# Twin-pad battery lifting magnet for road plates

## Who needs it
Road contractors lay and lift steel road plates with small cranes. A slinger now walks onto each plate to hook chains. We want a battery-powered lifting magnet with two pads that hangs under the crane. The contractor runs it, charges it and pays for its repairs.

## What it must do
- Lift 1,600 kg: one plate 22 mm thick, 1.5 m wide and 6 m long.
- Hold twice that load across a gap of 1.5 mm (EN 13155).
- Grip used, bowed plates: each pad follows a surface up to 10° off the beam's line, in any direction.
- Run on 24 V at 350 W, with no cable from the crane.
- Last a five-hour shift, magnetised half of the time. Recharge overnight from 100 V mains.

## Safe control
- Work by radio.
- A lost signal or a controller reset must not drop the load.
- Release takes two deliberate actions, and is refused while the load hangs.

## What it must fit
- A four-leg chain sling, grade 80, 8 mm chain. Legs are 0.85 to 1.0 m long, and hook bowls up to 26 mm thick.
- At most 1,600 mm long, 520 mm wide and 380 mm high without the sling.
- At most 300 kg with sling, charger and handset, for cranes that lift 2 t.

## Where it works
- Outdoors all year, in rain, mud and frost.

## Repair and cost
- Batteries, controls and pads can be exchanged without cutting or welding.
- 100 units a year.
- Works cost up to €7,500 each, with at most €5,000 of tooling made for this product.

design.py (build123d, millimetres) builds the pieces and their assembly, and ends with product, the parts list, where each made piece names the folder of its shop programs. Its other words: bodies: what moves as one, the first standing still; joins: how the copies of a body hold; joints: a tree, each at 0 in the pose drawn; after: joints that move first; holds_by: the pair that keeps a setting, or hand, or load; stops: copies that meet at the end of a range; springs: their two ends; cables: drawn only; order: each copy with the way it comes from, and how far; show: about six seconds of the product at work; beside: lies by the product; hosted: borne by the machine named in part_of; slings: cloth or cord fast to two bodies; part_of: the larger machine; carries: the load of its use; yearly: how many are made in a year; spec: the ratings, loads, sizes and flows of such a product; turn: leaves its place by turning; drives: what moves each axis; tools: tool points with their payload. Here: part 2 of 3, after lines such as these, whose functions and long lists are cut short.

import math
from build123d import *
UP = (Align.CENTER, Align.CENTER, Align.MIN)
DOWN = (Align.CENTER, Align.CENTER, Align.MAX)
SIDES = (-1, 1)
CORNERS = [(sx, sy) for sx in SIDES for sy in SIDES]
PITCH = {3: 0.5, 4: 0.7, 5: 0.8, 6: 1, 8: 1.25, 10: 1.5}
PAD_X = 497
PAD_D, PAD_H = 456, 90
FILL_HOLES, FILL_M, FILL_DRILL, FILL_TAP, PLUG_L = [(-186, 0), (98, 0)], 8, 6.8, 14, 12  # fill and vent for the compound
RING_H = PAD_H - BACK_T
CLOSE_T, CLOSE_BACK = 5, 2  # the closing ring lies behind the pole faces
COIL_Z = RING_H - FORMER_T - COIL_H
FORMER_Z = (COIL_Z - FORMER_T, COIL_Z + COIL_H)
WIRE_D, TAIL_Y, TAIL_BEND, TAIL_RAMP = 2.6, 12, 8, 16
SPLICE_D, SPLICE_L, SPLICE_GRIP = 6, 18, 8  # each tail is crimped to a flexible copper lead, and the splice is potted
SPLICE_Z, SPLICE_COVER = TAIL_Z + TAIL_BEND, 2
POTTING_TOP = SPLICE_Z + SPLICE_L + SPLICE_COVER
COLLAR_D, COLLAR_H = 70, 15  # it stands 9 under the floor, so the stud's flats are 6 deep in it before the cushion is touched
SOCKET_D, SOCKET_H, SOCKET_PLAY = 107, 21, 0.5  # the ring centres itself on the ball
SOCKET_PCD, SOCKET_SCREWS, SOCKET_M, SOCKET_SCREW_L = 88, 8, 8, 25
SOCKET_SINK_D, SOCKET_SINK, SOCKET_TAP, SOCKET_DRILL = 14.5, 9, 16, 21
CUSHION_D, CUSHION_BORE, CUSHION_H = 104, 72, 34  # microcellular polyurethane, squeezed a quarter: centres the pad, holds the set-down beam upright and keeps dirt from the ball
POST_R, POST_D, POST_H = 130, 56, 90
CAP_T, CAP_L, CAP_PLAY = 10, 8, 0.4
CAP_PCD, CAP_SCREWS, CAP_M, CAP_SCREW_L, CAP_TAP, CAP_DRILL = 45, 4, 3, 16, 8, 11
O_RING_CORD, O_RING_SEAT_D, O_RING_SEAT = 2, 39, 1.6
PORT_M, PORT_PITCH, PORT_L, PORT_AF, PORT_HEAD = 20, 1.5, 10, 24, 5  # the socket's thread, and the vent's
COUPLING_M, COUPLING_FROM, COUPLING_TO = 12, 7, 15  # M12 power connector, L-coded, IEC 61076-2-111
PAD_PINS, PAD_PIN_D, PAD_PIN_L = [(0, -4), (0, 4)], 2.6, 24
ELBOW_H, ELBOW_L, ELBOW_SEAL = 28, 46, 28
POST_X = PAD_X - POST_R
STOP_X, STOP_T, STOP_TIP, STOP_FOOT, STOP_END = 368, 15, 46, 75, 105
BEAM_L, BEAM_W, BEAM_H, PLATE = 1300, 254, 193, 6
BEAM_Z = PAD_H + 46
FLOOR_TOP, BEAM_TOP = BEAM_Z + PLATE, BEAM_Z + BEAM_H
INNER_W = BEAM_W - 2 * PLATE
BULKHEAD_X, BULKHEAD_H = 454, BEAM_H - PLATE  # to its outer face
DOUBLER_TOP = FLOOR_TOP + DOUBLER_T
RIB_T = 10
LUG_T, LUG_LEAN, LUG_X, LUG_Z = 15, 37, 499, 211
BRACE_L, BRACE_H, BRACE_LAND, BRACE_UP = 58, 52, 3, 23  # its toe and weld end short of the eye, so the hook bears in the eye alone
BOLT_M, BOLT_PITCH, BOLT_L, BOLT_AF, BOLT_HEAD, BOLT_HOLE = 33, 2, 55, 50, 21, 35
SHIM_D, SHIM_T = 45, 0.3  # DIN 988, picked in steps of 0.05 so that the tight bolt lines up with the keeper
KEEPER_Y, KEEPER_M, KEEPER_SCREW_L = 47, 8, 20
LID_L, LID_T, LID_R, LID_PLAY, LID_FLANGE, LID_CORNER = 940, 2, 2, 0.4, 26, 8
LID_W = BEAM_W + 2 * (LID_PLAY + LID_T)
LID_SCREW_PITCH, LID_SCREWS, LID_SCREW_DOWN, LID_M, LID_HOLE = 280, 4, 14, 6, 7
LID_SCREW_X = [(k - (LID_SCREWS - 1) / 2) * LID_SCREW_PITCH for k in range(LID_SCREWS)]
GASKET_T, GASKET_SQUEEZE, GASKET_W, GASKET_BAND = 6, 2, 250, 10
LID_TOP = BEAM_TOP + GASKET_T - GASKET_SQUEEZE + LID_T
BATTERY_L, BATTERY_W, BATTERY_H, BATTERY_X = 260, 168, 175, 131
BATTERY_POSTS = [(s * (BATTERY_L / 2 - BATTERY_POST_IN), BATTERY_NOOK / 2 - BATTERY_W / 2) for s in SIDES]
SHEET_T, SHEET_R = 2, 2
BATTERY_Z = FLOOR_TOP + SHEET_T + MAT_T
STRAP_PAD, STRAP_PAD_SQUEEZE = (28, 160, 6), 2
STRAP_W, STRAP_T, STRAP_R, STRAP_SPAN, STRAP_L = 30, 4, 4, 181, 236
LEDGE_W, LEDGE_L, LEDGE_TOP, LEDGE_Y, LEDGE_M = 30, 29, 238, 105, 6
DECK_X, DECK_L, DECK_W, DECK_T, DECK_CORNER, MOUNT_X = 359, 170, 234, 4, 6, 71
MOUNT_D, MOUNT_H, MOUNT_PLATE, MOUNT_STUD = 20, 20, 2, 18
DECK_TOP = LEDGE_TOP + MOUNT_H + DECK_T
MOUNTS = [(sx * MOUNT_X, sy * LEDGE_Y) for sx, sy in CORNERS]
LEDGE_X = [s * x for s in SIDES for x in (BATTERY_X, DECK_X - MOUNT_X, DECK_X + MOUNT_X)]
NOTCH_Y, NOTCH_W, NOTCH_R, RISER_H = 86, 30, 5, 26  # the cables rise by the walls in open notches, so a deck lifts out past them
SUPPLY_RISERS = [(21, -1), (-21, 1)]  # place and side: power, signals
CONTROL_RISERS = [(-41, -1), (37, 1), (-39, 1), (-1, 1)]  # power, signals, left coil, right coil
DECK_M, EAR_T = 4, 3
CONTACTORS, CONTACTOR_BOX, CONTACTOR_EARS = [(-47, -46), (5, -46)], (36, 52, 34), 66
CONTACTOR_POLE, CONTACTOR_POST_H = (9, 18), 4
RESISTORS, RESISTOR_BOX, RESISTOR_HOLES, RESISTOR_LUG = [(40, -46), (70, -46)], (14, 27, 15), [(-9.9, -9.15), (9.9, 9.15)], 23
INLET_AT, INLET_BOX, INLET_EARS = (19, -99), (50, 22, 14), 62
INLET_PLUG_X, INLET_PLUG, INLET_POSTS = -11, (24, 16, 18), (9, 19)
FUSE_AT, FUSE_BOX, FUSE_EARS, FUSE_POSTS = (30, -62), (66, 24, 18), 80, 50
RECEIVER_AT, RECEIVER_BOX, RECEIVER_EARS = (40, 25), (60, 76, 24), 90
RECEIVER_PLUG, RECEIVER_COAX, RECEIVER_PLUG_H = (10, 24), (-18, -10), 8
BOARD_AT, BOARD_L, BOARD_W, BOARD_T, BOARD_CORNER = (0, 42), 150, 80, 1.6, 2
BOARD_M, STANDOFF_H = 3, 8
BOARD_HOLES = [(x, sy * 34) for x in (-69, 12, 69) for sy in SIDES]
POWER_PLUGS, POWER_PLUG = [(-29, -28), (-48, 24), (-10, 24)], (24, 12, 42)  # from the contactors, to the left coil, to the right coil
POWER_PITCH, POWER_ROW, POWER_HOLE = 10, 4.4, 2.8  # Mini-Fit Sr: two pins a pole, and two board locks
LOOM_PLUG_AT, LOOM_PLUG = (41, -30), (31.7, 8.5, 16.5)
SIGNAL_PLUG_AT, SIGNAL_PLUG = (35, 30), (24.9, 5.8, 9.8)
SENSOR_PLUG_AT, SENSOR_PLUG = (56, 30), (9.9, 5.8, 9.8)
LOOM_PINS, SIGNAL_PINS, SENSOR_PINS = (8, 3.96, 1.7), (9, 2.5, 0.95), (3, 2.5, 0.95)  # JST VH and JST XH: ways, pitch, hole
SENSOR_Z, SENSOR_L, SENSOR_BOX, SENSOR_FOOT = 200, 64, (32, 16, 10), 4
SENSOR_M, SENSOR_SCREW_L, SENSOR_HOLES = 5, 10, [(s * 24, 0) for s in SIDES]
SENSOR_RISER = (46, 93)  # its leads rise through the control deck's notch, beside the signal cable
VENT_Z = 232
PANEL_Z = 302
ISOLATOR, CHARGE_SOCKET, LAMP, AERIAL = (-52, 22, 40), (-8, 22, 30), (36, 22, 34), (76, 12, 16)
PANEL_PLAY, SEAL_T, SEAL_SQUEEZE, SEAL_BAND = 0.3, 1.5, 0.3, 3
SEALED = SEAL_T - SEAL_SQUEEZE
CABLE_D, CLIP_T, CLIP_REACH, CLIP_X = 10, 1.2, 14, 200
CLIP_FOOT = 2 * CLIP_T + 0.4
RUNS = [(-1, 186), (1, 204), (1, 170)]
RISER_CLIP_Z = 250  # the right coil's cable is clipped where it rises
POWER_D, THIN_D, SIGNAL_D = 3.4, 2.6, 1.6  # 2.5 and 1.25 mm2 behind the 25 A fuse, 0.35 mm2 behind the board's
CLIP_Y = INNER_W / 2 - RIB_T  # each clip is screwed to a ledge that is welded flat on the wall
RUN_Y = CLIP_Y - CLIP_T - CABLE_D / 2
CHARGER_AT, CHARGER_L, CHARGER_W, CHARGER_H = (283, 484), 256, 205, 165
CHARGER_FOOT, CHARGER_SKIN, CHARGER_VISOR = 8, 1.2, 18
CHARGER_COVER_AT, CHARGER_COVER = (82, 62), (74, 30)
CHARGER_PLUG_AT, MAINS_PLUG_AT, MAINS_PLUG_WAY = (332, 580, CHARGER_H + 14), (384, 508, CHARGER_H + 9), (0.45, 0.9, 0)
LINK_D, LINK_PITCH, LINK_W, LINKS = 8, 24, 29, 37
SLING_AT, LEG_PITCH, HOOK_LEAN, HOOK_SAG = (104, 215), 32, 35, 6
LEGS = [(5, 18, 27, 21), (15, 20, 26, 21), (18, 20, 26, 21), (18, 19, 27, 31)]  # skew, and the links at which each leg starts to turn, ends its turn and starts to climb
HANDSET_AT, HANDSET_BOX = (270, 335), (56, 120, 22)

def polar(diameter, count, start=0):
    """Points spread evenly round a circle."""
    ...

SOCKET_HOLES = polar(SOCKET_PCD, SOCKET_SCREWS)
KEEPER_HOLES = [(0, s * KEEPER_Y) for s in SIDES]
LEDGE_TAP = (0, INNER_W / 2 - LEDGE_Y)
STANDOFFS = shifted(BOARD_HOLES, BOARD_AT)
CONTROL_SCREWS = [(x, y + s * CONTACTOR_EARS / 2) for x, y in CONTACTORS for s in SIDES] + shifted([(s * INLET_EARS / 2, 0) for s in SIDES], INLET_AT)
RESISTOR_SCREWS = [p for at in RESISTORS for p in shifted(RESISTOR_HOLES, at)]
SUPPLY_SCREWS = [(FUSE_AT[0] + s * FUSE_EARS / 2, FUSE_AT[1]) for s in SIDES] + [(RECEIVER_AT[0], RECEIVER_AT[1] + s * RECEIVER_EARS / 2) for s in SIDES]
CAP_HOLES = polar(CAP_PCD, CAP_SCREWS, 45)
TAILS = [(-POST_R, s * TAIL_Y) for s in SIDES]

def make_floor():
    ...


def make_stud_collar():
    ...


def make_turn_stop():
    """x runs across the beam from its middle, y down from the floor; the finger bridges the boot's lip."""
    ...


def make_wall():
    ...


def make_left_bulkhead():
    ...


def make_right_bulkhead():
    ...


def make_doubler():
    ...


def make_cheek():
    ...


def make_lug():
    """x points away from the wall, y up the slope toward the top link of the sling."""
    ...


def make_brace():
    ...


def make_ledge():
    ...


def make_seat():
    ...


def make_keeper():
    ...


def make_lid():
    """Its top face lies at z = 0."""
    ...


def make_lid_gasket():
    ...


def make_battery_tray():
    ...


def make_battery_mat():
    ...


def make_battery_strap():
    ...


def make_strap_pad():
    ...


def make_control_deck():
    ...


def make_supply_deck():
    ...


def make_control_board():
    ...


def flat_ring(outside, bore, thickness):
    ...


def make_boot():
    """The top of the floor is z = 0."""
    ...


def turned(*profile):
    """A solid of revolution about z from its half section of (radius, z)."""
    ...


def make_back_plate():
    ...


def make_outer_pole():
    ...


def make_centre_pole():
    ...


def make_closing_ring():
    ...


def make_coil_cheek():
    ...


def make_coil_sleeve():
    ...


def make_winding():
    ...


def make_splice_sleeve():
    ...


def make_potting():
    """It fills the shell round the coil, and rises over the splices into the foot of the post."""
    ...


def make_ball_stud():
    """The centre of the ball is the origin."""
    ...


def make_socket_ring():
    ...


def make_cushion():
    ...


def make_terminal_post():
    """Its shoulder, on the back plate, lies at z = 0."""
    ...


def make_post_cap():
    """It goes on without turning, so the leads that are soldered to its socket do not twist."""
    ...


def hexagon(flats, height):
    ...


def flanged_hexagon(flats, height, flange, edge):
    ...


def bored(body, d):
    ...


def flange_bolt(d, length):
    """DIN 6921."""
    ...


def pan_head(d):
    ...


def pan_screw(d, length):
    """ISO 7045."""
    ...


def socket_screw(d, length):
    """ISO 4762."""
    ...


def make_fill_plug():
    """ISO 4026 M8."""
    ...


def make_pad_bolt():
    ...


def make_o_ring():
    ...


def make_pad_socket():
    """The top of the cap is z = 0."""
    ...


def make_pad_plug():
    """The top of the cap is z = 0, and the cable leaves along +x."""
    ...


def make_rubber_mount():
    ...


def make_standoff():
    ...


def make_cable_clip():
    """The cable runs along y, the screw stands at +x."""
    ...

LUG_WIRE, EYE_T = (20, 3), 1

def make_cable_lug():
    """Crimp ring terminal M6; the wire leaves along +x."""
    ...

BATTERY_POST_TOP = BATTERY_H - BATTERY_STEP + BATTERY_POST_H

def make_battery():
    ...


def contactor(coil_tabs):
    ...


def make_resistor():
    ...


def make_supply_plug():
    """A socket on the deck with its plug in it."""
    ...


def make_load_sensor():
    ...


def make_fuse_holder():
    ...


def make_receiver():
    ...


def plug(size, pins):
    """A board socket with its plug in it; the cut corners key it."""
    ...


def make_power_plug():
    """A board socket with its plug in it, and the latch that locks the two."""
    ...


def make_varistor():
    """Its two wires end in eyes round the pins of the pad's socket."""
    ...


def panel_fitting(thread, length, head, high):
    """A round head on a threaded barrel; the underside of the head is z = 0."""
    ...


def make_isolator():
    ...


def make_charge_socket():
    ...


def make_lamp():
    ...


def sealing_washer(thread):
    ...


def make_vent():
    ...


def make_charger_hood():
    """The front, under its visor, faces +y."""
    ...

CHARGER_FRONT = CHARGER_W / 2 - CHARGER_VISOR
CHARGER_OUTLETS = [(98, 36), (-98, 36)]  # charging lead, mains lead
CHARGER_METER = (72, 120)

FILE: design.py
def make_charger_chassis():
    back = CHARGER_SKIN - CHARGER_W / 2
    with BuildPart() as chassis:
        with Locations((0, back, CHARGER_FOOT)):
            Box(CHARGER_L - 2 * CHARGER_SKIN, CHARGER_FRONT - back, CHARGER_H - CHARGER_SKIN - CHARGER_FOOT, align=(Align.CENTER, Align.MIN, Align.MIN))
        with Locations((0, -CHARGER_VISOR / 2)):
            with GridLocations(CHARGER_L - 50, CHARGER_W - 70, 2, 2):
                Cylinder(11, CHARGER_FOOT, align=UP)
        with BuildSketch(Plane.XZ.offset(-CHARGER_FRONT)):
            with Locations(*CHARGER_OUTLETS):
                Circle(9)
            with Locations((-8, 66), (-26, 66)):  # lamps
                Circle(5)
            with Locations((-88, 112)):  # mains breaker
                Rectangle(20, 28)
        extrude(amount=-5)
        with Locations(Plane((CHARGER_COVER_AT[0], CHARGER_FRONT, CHARGER_COVER_AT[1]), x_dir=(1, 0, 0), z_dir=(0, 1, 0))):  # fuse cover with its four screws
            Box(*CHARGER_COVER, 2, align=UP)
            with Locations((0, 0, 2)):
                with GridLocations(CHARGER_COVER[0] - 12, CHARGER_COVER[1] - 12, 2, 2):
                    add(pan_head(3))
    return chassis.part


def make_charger_meter():
    with BuildPart() as meter:
        with BuildSketch(Plane.XZ.offset(-CHARGER_FRONT)):
            with Locations(CHARGER_METER):
                RectangleRounded(62, 52, 3)
        extrude(amount=-8)
    return meter.part


def make_charger_handle():
    with BuildPart() as handle:
        with BuildSketch(Plane.YZ):
            RectangleRounded(96, 48, 9)
            RectangleRounded(72, 34, 5, mode=Mode.SUBTRACT)
            Rectangle(96, 24, align=(Align.CENTER, Align.MIN), mode=Mode.INTERSECT)
        extrude(amount=8, both=True)
    return handle.part


def make_charging_plug():
    """Along z from its cable entry."""
    return turned((0, 0), (7, 0), (9, 16), (12, 18), (12, 36), (14, 37), (14, 54), (11, 55), (11, 48), (0, 48))


def make_mains_plug():
    """Two flat blades to JIS C 8303; along z from its cable entry."""
    with BuildPart() as mains:
        with BuildSketch():
            Circle(5.5)
        with BuildSketch(Plane.XY.offset(20)):
            Ellipse(9, 13)
        loft()
        with BuildSketch(Plane.XY.offset(20)):
            Ellipse(9, 13)
        extrude(amount=18)
        with Locations((0, -6.35, 38), (0, 6.35, 38)):
            Box(6.3, 1.5, 17, align=UP)
    return mains.part


def oval_link(wire, inside, width):
    """Lies flat along x."""
    with BuildPart() as link:
        with BuildSketch(mode=Mode.PRIVATE) as middle:
            SlotOverall(inside + wire, width - wire)
        path = middle.sketch.wire()
        with BuildSketch(Plane(path @ 0, z_dir=path % 0)):
            Circle(wire / 2)
        sweep(path=path)
    return link.part


def ramp(k, start, end):
    return min(max((k - start) / (end - start), 0), 1)


def leg_links(leg):
    """The place of each link of one leg, from the head block: out, round, and back over the other legs to its hook."""
    skew, bend_from, bend_to, climb_from = LEGS[leg]
    heights = [LINK_W * ramp(k, climb_from, climb_from + 4) - HOOK_SAG * ramp(k, LINKS - 3, LINKS) for k in range(LINKS + 1)]
    at, links = Vector(0, (leg - 1.5) * LEG_PITCH, LINK_W / 2), []
    for k in range(LINKS):
        heading = 180 - skew * ramp(k, 1, 4) - (180 - skew) * ramp(k, bend_from, bend_to)
        slope = math.degrees(math.asin((heights[k] - heights[k + 1]) / LINK_PITCH))
        roll = 90 * (k % 2) - HOOK_LEAN * ramp(k, LINKS - 8, LINKS - 2)
        step = Pos(LINK_PITCH / 2 - 0.1, 0, 0)
        links.append(Pos(at) * Rot(0, 0, heading) * Rot(0, slope, 0) * Rot(roll, 0, 0) * step)
        at = (links[-1] * step).position
    return links


def make_sling_chains():
    link = oval_link(LINK_D, LINK_PITCH, LINK_W).solid()
    return Part([place * link for leg in range(len(LEGS)) for place in leg_links(leg)])


PIN_D, PIN_BACK = 9, 4.7  # clevis pins, and how far inside an end link they stand


def make_sling_head():
    with BuildPart() as head:
        with BuildSketch():
            Polygon((-14, -62), (16, -62), (62, -28), (62, 28), (16, 62), (-14, 62), align=None)
        extrude(amount=LINK_W)
        with Locations((-2, 0, LINK_W / 2)):
            Box(26, 130, LINK_D + 2, mode=Mode.SUBTRACT)
        with Locations((-PIN_BACK, 0)):
            with GridLocations(0, LEG_PITCH, 1, 4):
                Cylinder(PIN_D / 2, LINK_W, align=UP)
        with BuildSketch(Plane.XY.offset(LINK_W)):  # the ends of the pins, and the seam between the block and the top link's clevis
            with Locations(*[(-PIN_BACK, (leg - 1.5) * LEG_PITCH) for leg in range(len(LEGS))], *[(40, s * 20) for s in SIDES]):
                Circle(PIN_D / 2)
            with Locations((22, 0)):
                Rectangle(2, 130)
        extrude(amount=-2, mode=Mode.SUBTRACT)
        with Locations((120, 0, LINK_W / 2)):
            add(oval_link(20, 130, 112))
    return head.part


def make_sling_hook():
    """Its clevis pin is the z axis, and it points along +x."""
    bowl = [(Vector(92, 0) + Vector(33, 0).rotate(Axis.Z, a), a - 90, r) for a, r in ((90, 12), (60, 12.5), (30, 13), (0, 13), (-30, 12.5), (-60, 11.5), (-90, 10))]
    stations = [(Vector(18, 0), 10, 11), (Vector(42, 10), 32, 11), (Vector(66, 26), 26, 11.5), *bowl, (Vector(74, -34), -172, 7.5), (Vector(58, -39), -160, 4)]
    with BuildPart() as hook:
        for at, heading, radius in stations:
            with BuildSketch(Plane(at, x_dir=(0, 0, 1), z_dir=Vector(1, 0).rotate(Axis.Z, heading))):
                Circle(radius)
        loft()
        with BuildSketch():
            with Locations((7, 0)):
                RectangleRounded(38, 30, 10)
        extrude(amount=LINK_W / 2, both=True)
        Box(30, 32, LINK_D + 2, mode=Mode.SUBTRACT)
        with Locations((0, 0, -LINK_W / 2), (0, 0, LINK_W / 2)):  # the pin's ends lie in shallow sinks
            Cylinder(PIN_D / 2 + 1.5, 3, mode=Mode.SUBTRACT)
        Cylinder(PIN_D / 2, LINK_W)
        with Locations((49, -15)):  # latch
            Box(50, 2, 9, rotation=(0, 0, -48))
    return hook.part


def make_handset():
    with BuildPart() as handset:
        with BuildSketch():
            RectangleRounded(*HANDSET_BOX[:2], 10)
        extrude(amount=HANDSET_BOX[2])
        fillet(handset.edges().group_by(Axis.Z)[-1], 3)
        with Locations(*[(x, y, HANDSET_BOX[2]) for x, y in ((0, 10), (-13, -25), (13, -25))]):  # hold, and two to release
            Cylinder(8, 2, align=UP)
        with Locations((0, 40, HANDSET_BOX[2])):  # window of the battery gauge and the lamps
            Box(36, 18, 0.6, align=DOWN, mode=Mode.SUBTRACT)
    return handset.part


# ---------------------------------------------------------------- places

PADS = [Location((s * PAD_X, 0, 0), (0, 0, 90 - 90 * s)) for s in SIDES]  # left, right; each post stands inboard
POSTS = [pad * Pos(-POST_R, 0, PAD_H) for pad in PADS]
CAPS = [post * Pos(0, 0, POST_H + CAP_T) for post in POSTS]  # on their tops
ELBOWS = [Location((s * POST_X, 0, PAD_H + POST_H + CAP_T), (0, 0, -90)) for s in SIDES]
WASHER_T = 1.6
SUPPLY, CONTROL = (Pos(s * DECK_X, 0, DECK_TOP) for s in SIDES)
BOARD = CONTROL * Pos(*BOARD_AT, STANDOFF_H)
BATTERIES = [Pos(s * BATTERY_X, 0, BATTERY_Z) for s in SIDES]
BATTERY_LUGS = [battery * Location((x, y, BATTERY_POST_TOP), (0, 0, turn)) for battery, turns in zip(BATTERIES, ((180, -90), (-90, 0))) for (x, y), turn in zip(BATTERY_POSTS, turns)]
CHARGER = Pos(*CHARGER_AT)
SLING = Pos(*SLING_AT)
CHARGING_PLUG, MAINS_PLUG = Location(Plane(CHARGER_PLUG_AT, z_dir=(1, 0, 0))), Location(Plane(MAINS_PLUG_AT, x_dir=(0, 0, 1), z_dir=MAINS_PLUG_WAY))


def frame(origin, x, y):
    return Location(Plane(origin, x_dir=x, z_dir=Vector(x).cross(Vector(y))))


def lug_place(sx, sy):
    slope = Vector(0, 0, 1).rotate(Axis.Y, -sx * LUG_LEAN)
    return frame((sx * LUG_X, sy * BEAM_W / 2, LUG_Z), (0, sy, 0), slope)


def brace_place(sx, sy):
    slope, inward = (Vector(v).rotate(Axis.Y, -sx * LUG_LEAN) for v in ((0, 0, 1), (-sx, 0, 0)))
    return frame(Vector(sx * LUG_X, sy * BEAM_W / 2, LUG_Z) + slope * BRACE_UP + inward * LUG_T / 2, (0, sy, 0), inward)


def panel(sx, y, z=PANEL_Z):
    """On the outer face of a bulkhead, z pointing out."""
    return Location(Plane((sx * BULKHEAD_X, y, z), x_dir=(0, 1, 0), z_dir=(sx, 0, 0)))


def on_seal(place):
    """Where a fitting's head sits on its squeezed sealing washer."""
    return place * Pos(0, 0, SEALED)


def behind(place, thickness):
    """Where a locknut sits behind a panel."""
    return place * Location((0, 0, -thickness), (180, 0, 0))


def hook_place(leg):
    return SLING * leg_links(leg)[-1] * Location((LINK_PITCH / 2 - PIN_BACK, 0, 0), (180, 0, 0))


CLIPS = [Location(Plane((sx * CLIP_X, sy * CLIP_Y, z), x_dir=(0, 0, 1), z_dir=(0, -sy, 0))) for sy, z in RUNS for sx in SIDES]
CLIPS.append(Location(Plane((DECK_X + CONTROL_RISERS[-1][0], CLIP_Y, RISER_CLIP_Z), x_dir=(1, 0, 0), z_dir=(0, -1, 0))))
VENT, SENSOR = panel(1, 0, VENT_Z), behind(panel(1, 0, SENSOR_Z), PLATE)
RISERS = [place * Pos(x, side * RUN_Y, RISER_H) for place, risers in ((SUPPLY, SUPPLY_RISERS), (CONTROL, CONTROL_RISERS)) for x, side in risers]

# ---------------------------------------------------------------- wiring

BEND = 3.2  # radius of a bend in cable diameters
RED, BLACK, BLUE, WHITE, SHEATH = "red plastic", "black plastic", "blue plastic", "white plastic", "black rubber"
PAD_BODIES = ("left pad", "right pad")


def spot(place, x=0, y=0, z=0):
    return (place * Pos(x, y, z)).position


def level(point, z):
    return Vector(point.X, point.Y, z)


def lead(d, finish, *corners, body="beam", first=None):
    """A cable in straight runs from corner to corner; first: the body that holds its first run."""
    corners = [Vector(c) for c in corners]
    ways = [(b - a).normalized() for a, b in zip(corners, corners[1:])]
    points = [(corners[0], ways[0])]
    for corner, before, after in zip(corners[1:], ways, ways[1:]):
        reach = BEND * d * math.tan(math.radians(before.get_angle(after)) / 2)
        points += [(corner - before * reach, before), (corner + after * reach, after)]
    points.append((corners[-1], ways[-1]))
    points = [p for k, p in enumerate(points) if k == 0 or (p[0] - points[k - 1][0]).length > 0.5]
    return {"d": d, "finish": finish, "through": [[first if first and k < 2 else body, list(p), list(w)] for k, (p, w) in enumerate(points)]}


def hop(d, finish, a, b, top):
    """A wire that rises from one terminal and comes down on another."""
    return lead(d, finish, a, level(a, top), level(b, top), b)


def loose(d, start, way_out, points, end, way_in):
    """A flexible lead that lies in free curves."""
    points = [Vector(p) for p in (start, *points, end)]
    ways = [Vector(way_out), *((c - b).normalized() + (b - a).normalized() for a, b, c in zip(points, points[1:], points[2:])), Vector(way_in)]
    return {"d": d, "finish": SHEATH, "through": [["ground", list(p), list(w.normalized())] for p, w in zip(points, ways)]}


def coiled(centre, first, last, start, sweep):
    """Points on a spiral; first and last are (half length, half width, height)."""
    steps, points = round(abs(sweep) / 45), []
    for k in range(steps + 1):
        a, b, z = (u + (v - u) * k / steps for u, v in zip(first, last))
        angle = math.radians(start + sweep * k / steps)
        points.append((centre[0] + a * math.cos(angle), centre[1] + b * math.sin(angle), z))
    return points


def plug_ways(at, size, pins):
    """Where the wires enter a plug on the board."""
    ways, pitch = pins[:2]
    return [spot(BOARD * Pos(*at), (k - (ways - 1) / 2) * pitch, 0, BOARD_T + size[2]) for k in range(ways)]


def pad_wiring(k):
    """The coil's two copper leads, from the splices to the socket; two spare turns let the cap lie beside the post while they are soldered."""
    leans = [25, 50, 65, 75, *[83] * 15, 75, 65, 50, 25, 0]  # of each step from upright, as the lead winds up the bore
    step = 4 * math.pi * TAIL_Y / sum(math.sin(math.radians((a + b) / 2)) for a, b in zip([0, *leans], leans))
    wires, up = [], Vector(0, 0, 1)
    for s, pin, finish in zip(SIDES, PAD_PINS, (RED, BLACK)):
        angle, z = s * 90, POTTING_TOP - PAD_H
        through = [(spot(POSTS[k], 0, s * TAIL_Y, height), up) for height in (SPLICE_Z + SPLICE_L - SPLICE_GRIP - PAD_H, z)]
        for before, lean in zip([0, *leans], leans):
            run = up.rotate(Axis.Y, (before + lean) / 2) * step
            angle, z = angle + math.degrees(run.X / TAIL_Y), z + run.Z
            place = POSTS[k] * Rot(0, 0, angle) * Location((TAIL_Y, 0, z), (-lean, 0, 0))
            through.append((place.position, place.z_axis.direction))
        through.append((spot(CAPS[k], *pin, -PAD_PIN_L), up))
        wires.append({"d": POWER_D, "finish": finish, "through": [[PAD_BODIES[k], list(p), list(way)] for p, way in through]})
    return wires


def wiring():
    power_z, coil_z, signal_z = (z for _, z in RUNS)
    low, mid, high, over = 312, 315, 318, 325
    post_top = CONTACTOR_BOX[2] + CONTACTOR_POST_H
    hold, release = ({name: spot(CONTROL * Pos(*at), sx * CONTACTOR_POLE[0], sy * CONTACTOR_POLE[1], post_top)
                      for name, sx, sy in (("in+", 1, -1), ("in-", -1, -1), ("out+", 1, 1), ("out-", -1, 1), ("coil1", -1, 0), ("coil2", -1 / 3, 0), ("coil3", 1 / 3, 0), ("coil4", 1, 0))} for at in CONTACTORS)
    plus_resistor, minus_resistor = ([spot(CONTROL * Pos(*at), 0, s * RESISTOR_LUG, RESISTOR_BOX[2] / 2 + 1.5) for s in SIDES] for at in RESISTORS)
    plug_minus, plug_plus = (spot(CONTROL * Pos(*INLET_AT), INLET_PLUG_X + s * POWER_PITCH / 2, 0, INLET_BOX[2] + INLET_PLUG[2]) for s in SIDES)
    inlet_minus, inlet_plus = (spot(CONTROL * Pos(*INLET_AT), x, 0, INLET_BOX[2] + CONTACTOR_POST_H) for x in INLET_POSTS)
    feed, left_coil, right_coil = (plug_ways(at, POWER_PLUG, (2, POWER_PITCH)) for at in POWER_PLUGS)
    loom, signal, sensor = plug_ways(LOOM_PLUG_AT, LOOM_PLUG, LOOM_PINS), plug_ways(SIGNAL_PLUG_AT, SIGNAL_PLUG, SIGNAL_PINS), plug_ways(SENSOR_PLUG_AT, SENSOR_PLUG, SENSOR_PINS)
    gauge = [spot(SENSOR, 0, -3 * k, SENSOR_BOX[2]) for k in (-1, 0, 1)]
    fuse_out, fuse_in = (spot(SUPPLY * Pos(*FUSE_AT), s * FUSE_POSTS / 2, 0, FUSE_BOX[2] + CONTACTOR_POST_H) for s in SIDES)
    isolator, socket, lamp = ([spot(on_seal(panel(-1, y)), s * thread / 4, 0, -length) for s in ways] for (y, thread, length), ways in ((ISOLATOR, SIDES), (CHARGE_SOCKET, SIDES), (LAMP, (-1, 0, 1))))
    aerial = spot(on_seal(panel(-1, AERIAL[0])), 0, 0, -AERIAL[2])
    radio, coax = (spot(SUPPLY * Pos(*RECEIVER_AT), *at, RECEIVER_BOX[2] + RECEIVER_PLUG_H) for at in (RECEIVER_PLUG, RECEIVER_COAX))
    lugs = [spot(place, LUG_WIRE[0], 0, LUG_WIRE[1]) for place in BATTERY_LUGS]
    power_from, signal_from, power_to, signal_to, *coils = (place.position for place in RISERS)
    left_loop, right_loop = ([spot(place, x, y, ELBOW_H) for x, y in ((ELBOW_SEAL, 0), (80, 0), (80, -s * 65))] for s, place in zip(SIDES, ELBOWS))
    core, pair, slack = Vector(2.2, 0, 0), Vector(0, 1.8, 0), Vector(0, -21, 0)

    def into_panel(d, finish, start, terminal, run=16):
        turn = terminal + (run, 0, 0)
        return lead(d, finish, start, level(start, terminal.Z), turn, terminal)

    def along_wall(finish, z, start, end):
        return lead(CABLE_D, finish, start, level(start, z), level(end, z), end)

    def from_sensor(k, finish):
        start, riser, top = gauge[k], spot(CONTROL * Pos(*SENSOR_RISER), 2 * (k - 1)), low - 8
        out = start - (6, 0, 0)
        return lead(SIGNAL_D, finish, start, out, (out.X, sensor[k].Y, out.Z), level(riser, out.Z), level(riser, top), level(sensor[k], top), sensor[k])

    cables = [
        # batteries in series, fuse, isolator and charge socket
        lead(POWER_D, RED, lugs[0], level(fuse_in, lugs[0].Z), fuse_in),
        lead(POWER_D, RED, lugs[1], lugs[1] + slack, lugs[2] + slack, lugs[2]),  # a loop, so that no shift of a battery pulls on the crimps
        lead(POWER_D, BLACK, lugs[3], lugs[3] + (14, 0, 0), level(plug_minus + pair, lugs[3].Z), plug_minus + pair),
        into_panel(POWER_D, RED, fuse_out, isolator[0], 12),
        into_panel(POWER_D, RED, fuse_out + (0, 2, 0), socket[0], 24),
        into_panel(POWER_D, RED, power_from - core, isolator[1], 22),
        into_panel(POWER_D, BLACK, power_from + core, socket[1], 40),
        # the runs along the walls; each coil's cable first makes a slack loop round its post
        along_wall(SHEATH, power_z, power_from, power_to),
        along_wall("grey plastic", signal_z, signal_from, signal_to),
        lead(CABLE_D, SHEATH, *left_loop, (left_loop[2].X, RUN_Y, coil_z), level(coils[0], coil_z), coils[0], first=PAD_BODIES[0]),
        lead(CABLE_D, SHEATH, *right_loop, (right_loop[2].X, 30, coil_z), level(coils[1], coil_z), coils[1], first=PAD_BODIES[1]),
        # holding current
        hop(POWER_D, RED, power_to + core, plug_plus, low),
        hop(POWER_D, BLACK, power_to - core, plug_minus - pair, low - 4),
        hop(POWER_D, RED, inlet_plus, hold["in+"], high + 3),
        hop(POWER_D, BLACK, inlet_minus, hold["in-"], high),
        hop(POWER_D, RED, hold["out+"], feed[1], over),
        hop(POWER_D, BLACK, hold["out-"], feed[0], over),
        *[hop(POWER_D, finish, cable + core * s, pin, over) for cable, pins in zip(coils, (left_coil, right_coil)) for s, finish, pin in zip(SIDES, (BLACK, RED), pins)],
        # reverse current for release, through a resistor in each pole
        hop(THIN_D, RED, hold["in+"] + (3, 0, 0), plus_resistor[0], low),
        hop(THIN_D, RED, plus_resistor[1], release["in+"], low - 3),
        hop(THIN_D, BLACK, hold["in-"] + (3, 0, 0), minus_resistor[0], mid),
        hop(THIN_D, BLACK, minus_resistor[1], release["in-"], low),
        hop(THIN_D, BLUE, release["out+"], hold["out-"] + (3, 0, 0), mid),
        hop(THIN_D, BLUE, release["out-"], hold["out+"] + (3, 0, 0), low - 3),
        # the contactor coils, and the board's supply from the resistors' lugs
        *[hop(d, finish, end, pin, top) for pin, (end, d, finish, top) in zip(loom, (
            (hold["coil1"], SIGNAL_D, BLUE, high + 3), (hold["coil2"], SIGNAL_D, WHITE, high + 3), (hold["coil3"], SIGNAL_D, WHITE, high + 3), (hold["coil4"], SIGNAL_D, RED, high + 3),
            (release["coil1"], SIGNAL_D, WHITE, high), (release["coil4"], SIGNAL_D, RED, high), (plus_resistor[0] + (0, 3, 0), THIN_D, RED, low - 8), (minus_resistor[0] + (0, 3, 0), THIN_D, BLACK, low - 8)))],
        # load sensor, receiver, aerial and lamp
        *[from_sensor(k, finish) for k, finish in enumerate((RED, WHITE, BLACK))],
        *[hop(SIGNAL_D, finish, signal_to + Vector(*at), pin, low - 16) for pin, at, finish in zip(signal, [(0, 0), *polar(6.4, 8)], (RED, WHITE, WHITE, RED, WHITE, WHITE, WHITE, BLUE, BLACK))],
        hop(4.5, "grey plastic", signal_from + core, radio, low),
        *[into_panel(SIGNAL_D, finish, signal_from + (-2.5, s * 2, 0), terminal, 10) for s, finish, terminal in zip((-1, 0, 1), (RED, WHITE, WHITE), lamp)],
        lead(2.8, BLACK, coax, level(coax, low - 6), aerial + (22, 0, 0), aerial),
    ]
    outlets = [spot(CHARGER, x, CHARGER_FRONT + 5, z) for x, z in CHARGER_OUTLETS]
    top = CHARGER_H + CABLE_D / 2 + 0.5
    charging = [(415, 612, 62), (448, 572, 124), (440, 490, top), (380, 420, top), *coiled((238, 505), (130, 108, top), (98, 88, top + 2), -80, -900)]
    mains = [(156, 612, 66), (120, 578, 140), *coiled((243, 522), (134, 104, top + 11), (104, 104, top + 28), 180, 315), *coiled((220, 497), (50, 56, top + 11), (42, 44, top + 1), 180, 360), (205, 440, top + 11), (283, 422, top + 11), (345, 444, top + 11)]
    leads = [loose(CABLE_D, outlets[0], (0, 1, 0), charging, CHARGER_PLUG_AT, (1, 0, 0)), loose(8, outlets[1], (0, 1, 0), mains, MAINS_PLUG_AT, MAINS_PLUG_WAY)]
    plug_neck, lying = spot(MAINS_PLUG, 7, 0, 8), CHARGER_H + 1.25
    earth_tail = loose(2.5, plug_neck, (0, -0.6, 0.8), [plug_neck + (2, -18, 8), plug_neck + (4, -38, 2)], level(plug_neck + (0, -66, 0), lying), (-0.3, -1, 0))
    return cables + pad_wiring(0) + pad_wiring(1) + leads + [earth_tail]


if __name__ == "__main__":
    wall, doubler, cheek, lug, brace, ledge, seat, keeper = make_wall(), make_doubler(), make_cheek(), make_lug(), make_brace(), make_ledge(), make_seat(), make_keeper()
    back_plate, outer_pole, centre_pole, closing_ring = make_back_plate(), make_outer_pole(), make_centre_pole(), make_closing_ring()
    coil_cheek, coil_sleeve, winding, potting, fill_plug = make_coil_cheek(), make_coil_sleeve(), make_winding(), make_potting(), make_fill_plug()
    ball_stud, socket_ring, cushion, pad_bolt, collar, turn_stop = make_ball_stud(), make_socket_ring(), make_cushion(), make_pad_bolt(), make_stud_collar(), make_turn_stop()
    post, cap, o_ring, varistor, splice, pad_socket, pad_plug = make_terminal_post(), make_post_cap(), make_o_ring(), make_varistor(), make_splice_sleeve(), make_pad_socket(), make_pad_plug()
    boot, strap, strap_pad, battery, cable_lug, resistor = make_boot(), make_battery_strap(), make_strap_pad(), make_battery(), make_cable_lug(), make_resistor()
    mount, standoff, clip, power_plug, hook = make_rubber_mount(), make_standoff(), make_cable_clip(), make_power_plug(), make_sling_hook()
    keeper_screw, lid_screw, long_screw, clip_screw = flange_bolt(KEEPER_M, KEEPER_SCREW_L), flange_bolt(LID_M, 10), flange_bolt(LEDGE_M, 12), flange_bolt(LEDGE_M, 10)
    ring_screw, cap_screw, sensor_screw = socket_screw(SOCKET_M, SOCKET_SCREW_L), socket_screw(CAP_M, CAP_SCREW_L), socket_screw(SENSOR_M, SENSOR_SCREW_L)
    deck_screw, board_screw, mount_nut = pan_screw(DECK_M, 8), pan_screw(BOARD_M, 6), bored(flanged_hexagon(10, 6, 14.2, 1.1), LEDGE_M)
    panel_nut, panel_seal = bored(hexagon(27, 4), ISOLATOR[1]), sealing_washer(ISOLATOR[1])
    shim, washer = flat_ring(SHIM_D, BOLT_HOLE, SHIM_T), flat_ring(12, 6.4, WASHER_T)

    assembly = Compound(children=[
        Pos(0, 0, BEAM_Z) * make_floor(),  # Floor-1
        *[pad * Pos(0, 0, FLOOR_TOP - COLLAR_H) * collar for pad in PADS],  # Stud collar
        *[frame((sx * STOP_X, 0, BEAM_Z), (0, sy, 0), (0, 0, -1)) * turn_stop for sx, sy in CORNERS],  # Turn stop
        *[frame((0, y, BEAM_Z), (1, 0, 0), (0, 0, 1)) * wall for y in (-INNER_W / 2, BEAM_W / 2)],  # Wall
        frame((-BULKHEAD_X, 0, FLOOR_TOP), (0, 1, 0), (0, 0, 1)) * make_left_bulkhead(),  # Left bulkhead-1
        frame((BULKHEAD_X - PLATE, 0, FLOOR_TOP), (0, 1, 0), (0, 0, 1)) * make_right_bulkhead(),  # Right bulkhead-1
        *[pad * Pos(0, 0, FLOOR_TOP) * doubler for pad in PADS],  # Doubler
        *[frame((sx * BULKHEAD_X, sy * (INNER_W - RIB_T) / 2, DOUBLER_TOP), (sx, 0, 0), (0, 0, 1)) * cheek for sx, sy in CORNERS],  # Cheek
        *[lug_place(sx, sy) * lug for sx, sy in CORNERS],  # Lug
        *[brace_place(sx, sy) * brace for sx, sy in CORNERS],  # Brace
        *[Location((x, sy * INNER_W / 2, LEDGE_TOP - RIB_T), (0, 0, 90 + 90 * sy)) * ledge for sy in SIDES for x in LEDGE_X],  # Ledge
        *[place * Location((CLIP_REACH - LEDGE_TAP[1], 0, -RIB_T), (0, 0, -90)) * ledge for place in CLIPS],  # Ledge
        Pos(0, 0, FLOOR_TOP) * make_battery_tray(),  # Battery tray-1
        *[pad * Pos(0, 0, RING_H) * back_plate for pad in PADS],  # Back plate
        *[pad * outer_pole for pad in PADS],  # Outer pole
        *[pad * centre_pole for pad in PADS],  # Centre pole
        *[pad * Pos(0, 0, CLOSE_BACK) * closing_ring for pad in PADS],  # Closing ring
        *[pad * Pos(0, 0, z) * coil_cheek for pad in PADS for z in FORMER_Z],  # Coil cheek
        *[pad * Pos(0, 0, COIL_Z) * coil_sleeve for pad in PADS],  # Coil sleeve
        *[pad * Pos(0, 0, COIL_Z) * winding for pad in PADS],  # Winding
        *[pad * Pos(*at, SPLICE_Z) * splice for pad in PADS for at in TAILS],  # Splice sleeve
        *[pad * potting for pad in PADS],  # Potting
        *[pad * Pos(*at, PAD_H) * fill_plug for pad in PADS for at in FILL_HOLES],  # Fill plug
        *[place * post for place in POSTS],  # Terminal post
        *[place * Pos(0, 0, POST_H - O_RING_SEAT / 2) * o_ring for place in POSTS],  # O-ring
        *[place * Pos(0, 0, POST_H) * cap for place in POSTS],  # Post cap
        *[place * Pos(*at) * cap_screw for place in CAPS for at in CAP_HOLES],  # Cap screw
        *[place * pad_socket for place in CAPS],  # Pad socket
        *[place * Pos(0, 0, 2 - PAD_PIN_L) * varistor for place in CAPS],  # Varistor
        *[place * pad_plug for place in ELBOWS],  # Pad plug
        *[pad * Pos(0, 0, PAD_H) * ball_stud for pad in PADS],  # Ball stud
        *[pad * Pos(0, 0, PAD_H) * socket_ring for pad in PADS],  # Socket ring
        *[pad * Pos(*at, PAD_H + SOCKET_H - SOCKET_SINK) * ring_screw for pad in PADS for at in SOCKET_HOLES],  # Socket screw
        *[pad * Pos(0, 0, BEAM_Z - CUSHION_H) * cushion for pad in PADS],  # Cushion
        *[pad * Pos(0, 0, DOUBLER_TOP) * shim for pad in PADS],  # Bolt shim
        *[pad * Pos(0, 0, DOUBLER_TOP + SHIM_T) * pad_bolt for pad in PADS],  # Pad bolt
        *[pad * Pos(0, 0, DOUBLER_TOP) * seat for pad in PADS],  # Seat
        *[pad * Pos(0, 0, DOUBLER_TOP + PLATE) * keeper for pad in PADS],  # Keeper
        *[pad * Pos(*at, DOUBLER_TOP + 2 * PLATE) * keeper_screw for pad in PADS for at in KEEPER_HOLES],  # Keeper screw
        *[Pos(s * POST_X, 0, FLOOR_TOP) * boot for s in SIDES],  # Boot
        *[place * clip for place in CLIPS],  # Cable clip
        *[place * Pos(CLIP_REACH, 0, CLIP_FOOT) * clip_screw for place in CLIPS],  # Clip screw
        VENT * sealing_washer(PORT_M),  # Vent seal-1
        on_seal(VENT) * make_vent(),  # Vent-1
        behind(VENT, PLATE) * bored(hexagon(PORT_AF, 3), PORT_M),  # Locknut-1
        SENSOR * make_load_sensor(),  # Load sensor-1
        *[SENSOR * Pos(*at, SENSOR_FOOT) * sensor_screw for at in SENSOR_HOLES],  # Sensor screw
        *[place * Pos(*at, -DECK_T - MOUNT_H) * mount for place in (SUPPLY, CONTROL) for at in MOUNTS],  # Rubber mount
        *[place * Pos(*at) * mount_nut for place in (SUPPLY, CONTROL) for at in MOUNTS],  # Mount nut
        SUPPLY * Pos(0, 0, -DECK_T) * make_supply_deck(),  # Supply deck-1
        CONTROL * Pos(0, 0, -DECK_T) * make_control_deck(),  # Control deck-1
        SUPPLY * Pos(*FUSE_AT) * make_fuse_holder(),  # Fuse holder-1

        SUPPLY * Pos(*RECEIVER_AT) * make_receiver(),  # Receiver-1
        CONTROL * Pos(*CONTACTORS[0]) * contactor(4),  # Hold contactor-1
        CONTROL * Pos(*CONTACTORS[1]) * contactor(2),  # Release contactor-1
        *[CONTROL * Pos(*at) * resistor for at in RESISTORS],  # Release resistor
        CONTROL * Pos(*INLET_AT) * make_supply_plug(),  # Supply plug-1
        *[place * Pos(*at, EAR_T) * deck_screw for place, holes in ((SUPPLY, SUPPLY_SCREWS), (CONTROL, CONTROL_SCREWS)) for at in holes],  # Deck screw
        *[CONTROL * Pos(*at) * standoff for at in STANDOFFS],  # Standoff
        BOARD * make_control_board(),  # Control board-1
        *[BOARD * Pos(*at, BOARD_T) * board_screw for at in BOARD_HOLES],  # Board screw
        *[CONTROL * Pos(*at, 2) * board_screw for at in RESISTOR_SCREWS],  # Board screw
        *[BOARD * Pos(*at, BOARD_T) * power_plug for at in POWER_PLUGS],  # Power plug
        BOARD * Pos(*LOOM_PLUG_AT, BOARD_T) * plug(LOOM_PLUG, LOOM_PINS),  # Loom plug-1
        BOARD * Pos(*SIGNAL_PLUG_AT, BOARD_T) * plug(SIGNAL_PLUG, SIGNAL_PINS),  # Signal plug-1
        BOARD * Pos(*SENSOR_PLUG_AT, BOARD_T) * plug(SENSOR_PLUG, SENSOR_PINS),  # Sensor plug-1
        *[panel(-1, y) * panel_seal for y, _, _ in (ISOLATOR, CHARGE_SOCKET, LAMP)],  # Panel seal
        panel(-1, AERIAL[0]) * sealing_washer(AERIAL[1]),  # Aerial seal-1
        on_seal(panel(-1, ISOLATOR[0])) * make_isolator(),  # Isolator-1
        on_seal(panel(-1, CHARGE_SOCKET[0])) * make_charge_socket(),  # Charge socket-1
        on_seal(panel(-1, LAMP[0])) * make_lamp(),  # Lamp-1
        on_seal(panel(-1, AERIAL[0])) * panel_fitting(*AERIAL[1:], 30, 9),  # Aerial-1
        *[behind(panel(-1, y), PLATE) * panel_nut for y, _, _ in (ISOLATOR, CHARGE_SOCKET, LAMP)],  # Panel nut
        behind(panel(-1, AERIAL[0]), PLATE) * bored(hexagon(15, 2.5), AERIAL[1]),  # Aerial nut-1
        Pos(0, 0, FLOOR_TOP + SHEET_T) * make_battery_mat(),  # Battery mat-1
        *[place * battery for place in BATTERIES],  # Battery
        *[Pos(s * BATTERY_X, 0, LEDGE_TOP) * strap for s in SIDES],  # Battery strap
        *[place * Pos(0, 0, BATTERY_H - STRAP_PAD_SQUEEZE) * strap_pad for place in BATTERIES],  # Strap pad
        *[Pos(sx * BATTERY_X, sy * LEDGE_Y, LEDGE_TOP + STRAP_T) * long_screw for sx, sy in CORNERS],  # Strap screw
        *[place * cable_lug for place in BATTERY_LUGS],  # Cable lug
        *[place * Pos(0, 0, EYE_T) * washer for place in BATTERY_LUGS],  # Battery washer
        *[place * Pos(0, 0, EYE_T + WASHER_T) * long_screw for place in BATTERY_LUGS],  # Battery screw
        Pos(0, 0, LID_TOP - LID_T - GASKET_T) * make_lid_gasket(),  # Lid gasket-1
        Pos(0, 0, LID_TOP) * make_lid(),  # Lid-1
        *[Location((x, sy * LID_W / 2, LID_TOP - LID_SCREW_DOWN), (-90 * sy, 0, 0)) * lid_screw for sy in SIDES for x in LID_SCREW_X],  # Lid screw
        CHARGER * make_charger_chassis(),  # Charger chassis-1
        CHARGER * make_charger_hood(),  # Charger hood-1
        CHARGER * make_charger_meter(),  # Charger meter-1
        CHARGER * Pos(0, 0, CHARGER_H) * make_charger_handle(),  # Charger handle-1
        CHARGING_PLUG * make_charging_plug(),  # Charging plug-1
        MAINS_PLUG * make_mains_plug(),  # Mains plug-1
        SLING * make_sling_head(),  # Sling head-1
        SLING * make_sling_chains(),  # Sling chains-1
        *[hook_place(leg) * hook for leg in range(len(LEGS))],  # Sling hook
        Location(HANDSET_AT, 90) * make_handset(),  # Handset-1
    ])


def named(piece, first, last=None):
    return [f"{piece}-{k}" for k in range(first, (last or first) + 1)]


def of_pad(k, piece, each=1):
    """The copies of a piece that belong to pad k (0 left, 1 right)."""
    return named(piece, k * each + 1, (k + 1) * each)


def thread(male, d, pitch, start, end, at=(0, 0)):
    return {"male": male, "d": d, "pitch": pitch, "from": [*at, start], "to": [*at, end]}


def made(name, material, finish, **more):
    return {name: {"folder": name.lower().replace(" ", "_"), "material": material, "finish": finish, **more}}


def bought(name, material, finish, grams, *threads, **more):
    return {"bought": name, "material": material, "finish": finish, "grams": grams, **({"threads": list(threads)} if threads else {}), **more}


def flange_bolt_entry(d, length, grams, coat=", with locking and sealing coat to DIN 267-28"):
    return bought(f"hex flange bolt M{d} x {length}, class 8.8, zinc plated, DIN 6921{coat}", "steel, class 8.8", "zinc steel", grams, thread(True, d, PITCH[d], -2 * PITCH[d], -length))


def fitting_entry(name, material, finish, grams, fitting):
    return bought(name, material, finish, grams, thread(True, fitting[1], 1, 0, -min(fitting[2], 16)))


def put(copies, way=(0, 0, 1), travel=60):
    return {"put": [copies] if isinstance(copies, str) else copies, "from": list(way), "travel": travel}


S355, S235, ZINC = "structural steel S355", "mild steel S235", "zinc steel"
BLACK_PAINT, YELLOW_PAINT = "#1e1f21 paint", "#e9a21b paint"
CHARGER_UNIT = "automatic battery charger, 100 V AC to 24 V DC, 10 A, cycle charge to 28.8 V and then float at 27.3 V, with ammeter, breaker and leads"
SLING_UNIT = "four-leg chain sling, grade 80, 8 mm, 4.2 t, with latched hooks"
PAD_PIECES = {"Back plate": 1, "Outer pole": 1, "Centre pole": 1, "Closing ring": 1, "Coil cheek": 2, "Coil sleeve": 1, "Winding": 1, "Splice sleeve": 2, "Potting": 1, "Fill plug": 2, "Terminal post": 1,
              "O-ring": 1, "Post cap": 1, "Cap screw": CAP_SCREWS, "Pad socket": 1, "Varistor": 1, "Pad plug": 1, "Socket ring": 1, "Socket screw": SOCKET_SCREWS}
ACCESSORIES = ["Charger chassis-1", "Charger hood-1", "Charger meter-1", "Charger handle-1", "Charging plug-1", "Mains plug-1"], ["Sling head-1", "Sling chains-1", *named("Sling hook", 1, 4)], ["Handset-1"]
BOARD_PLUGS = [*named("Power plug", 1, 3), "Loom plug-1", "Signal plug-1", "Sensor plug-1"]
BULKHEADS = ("Left bulkhead-1", "Right bulkhead-1")
WORKING_LOAD = 1600


def pad_joins(k):
    n = k + 1
    lower, upper = of_pad(k, "Coil cheek", 2)
    welds = [("Outer pole", "Back plate"), ("Centre pole", "Back plate"), ("Terminal post", "Back plate"), ("Closing ring", "Outer pole"), ("Closing ring", "Centre pole")]
    return [
        *[[f"{a}-{n}", f"{b}-{n}", "weld"] for a, b in welds],  # MAG, all from outside: the centre pole round its spigot; the closing ring is seal-welded by TIG
        [lower, f"Coil sleeve-{n}", "glue"], [upper, f"Coil sleeve-{n}", "glue"], [f"Winding-{n}", f"Coil sleeve-{n}", "linked"], [upper, f"Back plate-{n}", "glue"],
        *[[f"Potting-{n}", c, "glue"] for c in (f"Outer pole-{n}", f"Centre pole-{n}", f"Winding-{n}")],  # poured: it bonds to all that it wets, and also fills the fill holes
        *[[c, f"Winding-{n}", "crimp"] for c in of_pad(k, "Splice sleeve", 2)], [f"Varistor-{n}", f"Pad socket-{n}", "solder"],
        [f"Cushion-{n}", "Floor-1", "glue"], [f"Boot-{n}", "Floor-1", "snap"],
    ]


def beam_welds():
    pairs = [("Floor-1", c) for c in ("Wall-1", "Wall-2", *BULKHEADS, "Doubler-1", "Doubler-2", "Battery tray-1", *named("Turn stop", 1, 4))]
    pairs += [("Floor-1", c) for c in named("Stud collar", 1, 2)]  # from above, and ground flush for the doubler
    pairs += [(f"Wall-{n}", c) for n in (1, 2) for c in BULKHEADS] + [(f"Doubler-{n}", c) for n, c in zip((1, 2), BULKHEADS)]
    for n, (sx, sy) in enumerate(CORNERS, 1):
        wall, doubler = f"Wall-{SIDES.index(sy) + 1}", f"Doubler-{SIDES.index(sx) + 1}"
        pairs += [(f"Cheek-{n}", wall), (f"Cheek-{n}", doubler), (f"Cheek-{n}", BULKHEADS[SIDES.index(sx)]), (f"Lug-{n}", wall), (f"Brace-{n}", wall), (f"Brace-{n}", f"Lug-{n}")]
    pairs += [(f"Ledge-{n + 1}", f"Wall-{n // len(LEDGE_X) + 1}") for n in range(2 * len(LEDGE_X))]
    pairs += [(f"Ledge-{2 * len(LEDGE_X) + n + 1}", "Wall-2" if place.position.Y > 0 else "Wall-1") for n, place in enumerate(CLIPS)]
    return [[a, b, "weld"] for a, b in pairs]


def pad_order(k):
    n, below = k + 1, (0, 0, -1)
    lower, upper = of_pad(k, "Coil cheek", 2)
    return [
        {"group": f"coil {n}", "steps": [put(lower), put(f"Coil sleeve-{n}"), put(upper), {"put": [f"Winding-{n}"], "in_place": "wound"}, put(of_pad(k, "Splice sleeve", 2))]},
        {"group": f"cap {n}", "steps": [put(f"Post cap-{n}"), put(f"Pad socket-{n}"), put(f"Varistor-{n}", below, 30)]},
        {"group": f"pad {n}", "steps": [
            put(f"Back plate-{n}"), put(f"Outer pole-{n}", below), put(f"Centre pole-{n}", below, 110), put(f"Terminal post-{n}"), put(f"@coil {n}", below, 90), put(f"Closing ring-{n}", below),
            {"put": [f"Potting-{n}"], "in_place": "poured"}, put(of_pad(k, "Fill plug", 2)), put(f"O-ring-{n}"), put(f"@cap {n}"), put(of_pad(k, "Cap screw", CAP_SCREWS)),
            put(f"Ball stud-{n}"), put(f"Socket ring-{n}"), put(of_pad(k, "Socket screw", SOCKET_SCREWS))]},
    ]


def beam_order():
    front, rear, left, right, below = (0, -1, 0), (0, 1, 0), (-1, 0, 0), (1, 0, 0), (0, 0, -1)
    return [
        {"group": "trough", "steps": [
            put("Floor-1"), put(named("Stud collar", 1, 2)), put(named("Turn stop", 1, 4), below), put(named("Doubler", 1, 2)),
            put("Wall-1", front), put("Wall-2", rear), put(list(BULKHEADS), travel=220), put(named("Cheek", 1, 4), travel=200),
            put(["Lug-1", "Lug-3"], front), put(["Lug-2", "Lug-4"], rear), put(["Brace-1", "Brace-3"], front), put(["Brace-2", "Brace-4"], rear), put(named("Ledge", 1, 12), travel=120),
            put(named("Ledge", 13, 14), rear), put(named("Ledge", 15, 19), front), put("Battery tray-1", travel=200), put(named("Cushion", 1, 2), below),
            put("Load sensor-1", left, 30), put(named("Sensor screw", 1, 2), left, 30)]},
        {"group": "supply", "steps": [put("Supply deck-1"), put(["Fuse holder-1", "Receiver-1"]), put(named("Deck screw", 1, 4))]},
        {"group": "controls", "steps": [
            put("Control deck-1"), put(["Hold contactor-1", "Release contactor-1", *named("Release resistor", 1, 2), "Supply plug-1"]), put(named("Deck screw", 5, 10)), put(named("Board screw", 7, 10)),
            put(named("Standoff", 1, 6)), put("@board"), put(named("Board screw", 1, 6))]},
        *[{"group": f"strap {n}", "steps": [put(f"Battery strap-{n}"), put(f"Strap pad-{n}", below, 100)]} for n in (1, 2)],
        # each stud is turned by its square until the beam drops over its flats; the bolt then draws the last 9 and squeezes the cushion
        put("@pad 1"), put("@pad 2"), put("@trough", travel=120), put(named("Bolt shim", 1, 2)), put(named("Pad bolt", 1, 2), travel=80), put(named("Seat", 1, 2)), put(named("Keeper", 1, 2)), put(named("Keeper screw", 1, 4)),
        put(named("Boot", 1, 2), travel=200), put(named("Pad plug", 1, 2), travel=200),
        put(named("Cable clip", 5, 7), travel=200), put(named("Cable clip", 1, 4), travel=200), put(named("Clip screw", 1, 2), rear), put(named("Clip screw", 3, 7), front),
        put("Vent seal-1", right), put("Vent-1", right), put("Locknut-1", left, 30),
        put(named("Rubber mount", 1, 8), travel=120), put("@supply", travel=100), put("@controls", travel=100), put(named("Mount nut", 1, 8), travel=100),
        put([*named("Panel seal", 1, 3), "Aerial seal-1"], left), put(["Isolator-1", "Charge socket-1", "Lamp-1", "Aerial-1"], left), put([*named("Panel nut", 1, 3), "Aerial nut-1"], right, 40),
        put("Battery mat-1", travel=200), put(named("Battery", 1, 2), travel=200), put("@strap 1", travel=120), put("@strap 2", travel=120), put(named("Strap screw", 1, 4), travel=120),
        put(named("Cable lug", 1, 4)), put(named("Battery washer", 1, 4)), put(named("Battery screw", 1, 4)), put("@lid"), put(named("Lid screw", 1, 4), front), put(named("Lid screw", 5, 8), rear),
    ]


ORDER = [
    *pad_order(0), *pad_order(1),
    {"group": "board", "steps": [put("Control board-1"), put(BOARD_PLUGS)]},
    {"group": "lid", "steps": [put("Lid-1"), put("Lid gasket-1", (0, 0, -1))]},
    *beam_order(), *[put(unit, travel=200) for unit in ACCESSORIES],
]
PAD_COPIES = [[c for piece, each in PAD_PIECES.items() for c in of_pad(k, piece, each)] for k in (0, 1)]
GROUND_COPIES = [c for unit in ACCESSORIES for c in unit]
BEAM_COPIES = [c for step in ORDER for part in step.get("steps", [step]) for c in part["put"] if c[0] != "@" and c not in PAD_COPIES[0] + PAD_COPIES[1] + GROUND_COPIES]

product = {
    "name": "Twin-pad battery lifting magnet",
    "yearly": 100,
    "part_of": "crane",
    "pieces": {
        **{k: v for name in ("Floor", "Stud collar", "Turn stop", "Wall", "Left bulkhead", "Right bulkhead", "Doubler", "Cheek", "Lug", "Brace", "Ledge", "Seat", "Keeper") for k, v in made(name, S355, BLACK_PAINT).items()},
        **{k: v for name in ("Back plate", "Outer pole", "Centre pole", "Terminal post") for k, v in made(name, S235, YELLOW_PAINT).items()},
        **made("Post cap", "brass C360", "brass"),
        **made("Closing ring", "stainless steel 304", "stainless steel"),
        **made("Coil cheek", "aluminium 5052-H32", "aluminium"), **made("Coil sleeve", "aluminium 6061-T6", "aluminium"),
        **made("Ball stud", "alloy steel 42CrMo4", "steel"), **made("Socket ring", "phosphor bronze", "bronze"),
        **made("Cushion", "foam", "black foam"), **made("Boot", "rubber EPDM", "black rubber"),
        **made("Battery tray", S235, BLACK_PAINT), **made("Battery strap", S235, ZINC), **made("Battery mat", "rubber EPDM", "black rubber"), **made("Strap pad", "foam", "black foam"),
        **made("Supply deck", S235, ZINC), **made("Control deck", S235, ZINC), **made("Control board", "FR4", "green plastic"),
        **made("Lid", "stainless steel 304", "stainless steel"), **made("Lid gasket", "foam", "black foam"),
        "Winding": bought("enamelled aluminium winding wire 2.6 mm, class H, 650 turns: coil 24 V 175 W", "aluminium", "copper", 8900),
        "Splice sleeve": bought("bimetal crimp splice, aluminium 6 mm2 to copper 2.5 mm2, greased and insulated", "aluminium", "blue plastic", 2),
        "Potting": bought("heat-conducting silicone potting compound", "silicone", "grey rubber", 1400),
        "Pad bolt": bought("hexagon bolt DIN 961 M33 x 2 x 55, class 10.9", "steel, class 10.9", "blackened steel", 720, thread(True, BOLT_M, BOLT_PITCH, -2 * BOLT_PITCH, -BOLT_L)),
        "Bolt shim": bought("shim ring 35 x 45 x 0.3, steel, DIN 988", "steel", "steel", 1.5), "Battery washer": {"bought": "ISO7089 M6"},
        # these screws go in with thread locker, the fill plugs with thread sealant
        "Socket screw": {"bought": "ISO4762 M8x25"}, "Cap screw": {"bought": "ISO4762 M3x16"}, "Sensor screw": {"bought": "ISO4762 M5x10", "finish": BLACK_PAINT},
        "Deck screw": {"bought": "ISO7045 M4x8"}, "Board screw": {"bought": "ISO7045 M3x6"}, "O-ring": {"bought": "ORING 34x2"},
        "Fill plug": {"bought": "ISO4026 M8x12", "finish": YELLOW_PAINT},
        "Keeper screw": {**flange_bolt_entry(KEEPER_M, KEEPER_SCREW_L, 17), "finish": "blackened steel"}, "Lid screw": flange_bolt_entry(LID_M, 10, 7), "Strap screw": flange_bolt_entry(LEDGE_M, 12, 7.5),
        "Battery screw": flange_bolt_entry(6, 12, 7.5, coat=""), "Clip screw": flange_bolt_entry(LEDGE_M, 10, 7),
        "Mount nut": bought("serrated flange nut M6, class 8, zinc plated, DIN 6923", "steel, class 8", ZINC, 3.8, thread(False, LEDGE_M, 1, 0, 6)),
        "Cable clip": bought("nylon cable clamp for 10 mm cable, 14 wide", "PA6", BLACK, 1.2),
        "Pad socket": bought("panel socket M12 power, L-coded, two 16 A contacts a pole, M20 x 1.5 with O-ring, IP67", "brass", "nickel", 35,
                             thread(True, PORT_M, PORT_PITCH, 0, -PORT_L), thread(True, COUPLING_M, 1, PORT_HEAD, COUPLING_TO)),
        "Pad plug": bought("angled cable plug M12 power, L-coded, screw-locked, for cable 8 to 13 mm, IP67", "zinc", "nickel", 55, thread(False, COUPLING_M, 1, COUPLING_FROM, COUPLING_TO)),
        "Locknut": bought("brass locknut M20 x 1.5", "brass", "nickel", 3.6, thread(False, PORT_M, PORT_PITCH, 0, 3)),
        "Vent": bought("shielded breather vent M20 x 1.5", "PA6", BLACK, 5, thread(True, PORT_M, PORT_PITCH, 0, -12)),
        "Rubber mount": bought("rubber buffer mount 20 x 20 M6, two studs 18 mm", "steel", "black rubber", 22, thread(True, LEDGE_M, 1, 0, -MOUNT_STUD), thread(True, LEDGE_M, 1, MOUNT_H, MOUNT_H + MOUNT_STUD)),
        "Standoff": bought("brass board pillar M3, 8 high, with stud", "brass", "brass", 1.7, thread(True, BOARD_M, 0.5, 0, -6), thread(False, BOARD_M, 0.5, STANDOFF_H, STANDOFF_H - 6)),
        "Battery": bought("sealed deep-cycle lead-acid battery 12 V 60 Ah, M6 terminals, with folding handle", "ABS", "#55585c plastic", 19500, *[thread(False, 6, 1, BATTERY_POST_TOP, BATTERY_POST_TOP - 12, at) for at in BATTERY_POSTS]),
        "Cable lug": bought("crimp ring terminal M6, 2.5 mm2", "copper, tinned", "tin", 2),
        "Fuse holder": bought("sealed, ignition-protected fuse holder with blade fuse 25 A 32 V DC", "PA6", BLACK, 45),
        "Isolator": fitting_entry("sealed, ignition-protected key isolator switch 22 mm, 30 A 24 V DC, IP65", "zinc", BLACK, 70, ISOLATOR),
        "Charge socket": fitting_entry("panel socket 22 mm, 2 pins, 25 A, with screwed cap, IP67", "PA6", BLACK, 25, CHARGE_SOCKET),
        "Lamp": fitting_entry("sealed LED lamp, green, and red with buzzer, 3 leads, M22 body, 24 V DC 0.5 W", "brass", RED, 45, LAMP),
        "Aerial": fitting_entry("sealed puck aerial 429 MHz, M12 stud, IP67", "ABS", BLACK, 20, AERIAL),
        "Panel nut": bought("panel nut M22 x 1", "brass", "nickel", 7, thread(False, ISOLATOR[1], 1, 0, 4)),
        "Aerial nut": bought("panel nut M12 x 1", "brass", "nickel", 1.7, thread(False, AERIAL[1], 1, 0, 2.5)),
        **{name: bought(f"flat sealing washer EPDM {d} x {d + 2 * SEAL_BAND} x {SEAL_T}", "rubber EPDM", "black rubber", 0.4) for name, d in (("Vent seal", PORT_M), ("Panel seal", ISOLATOR[1]), ("Aerial seal", AERIAL[1]))},
        "Receiver": bought("two-way radio receiver 429 MHz, 3 sealed relays and a serial input, 24 V DC 1 W", "ABS", "#2b4f8c plastic", 120),
        "Hold contactor": bought("hermetically sealed DC contactor, 2 poles, 40 A, magnetically latched, two coils 24 V", "PBT-GF30", "#d8d6cf plastic", 220),
        "Release contactor": bought("hermetically sealed DC contactor, 2 poles, 40 A, coil 24 V", "PBT-GF30", "#d8d6cf plastic", 200),
        "Release resistor": bought("aluminium-housed resistor 22 ohm 25 W", "aluminium", "gold", 14),
        "Load sensor": bought("bolt-on strain sensor with amplifier, 100 um/m, 24 V DC 0.5 W, output 2 to 10 V, IP67", "stainless steel", "stainless steel", 50),
        "Varistor": bought("varistor 20 mm, 170 V DC, 74 J", "epoxy", BLUE, 5),
        "Supply plug": bought("keyed, latching power socket with screw ears and its plug, 2 poles, 50 A", "PA6", BLACK, 40),
        "Power plug": bought("keyed, latching board socket and plug Mini-Fit Sr, 2 poles, 50 A", "PA6", BLACK, 18),
        "Loom plug": bought("keyed board socket and plug JST VH, 8 poles", "PA6", WHITE, 4.5),
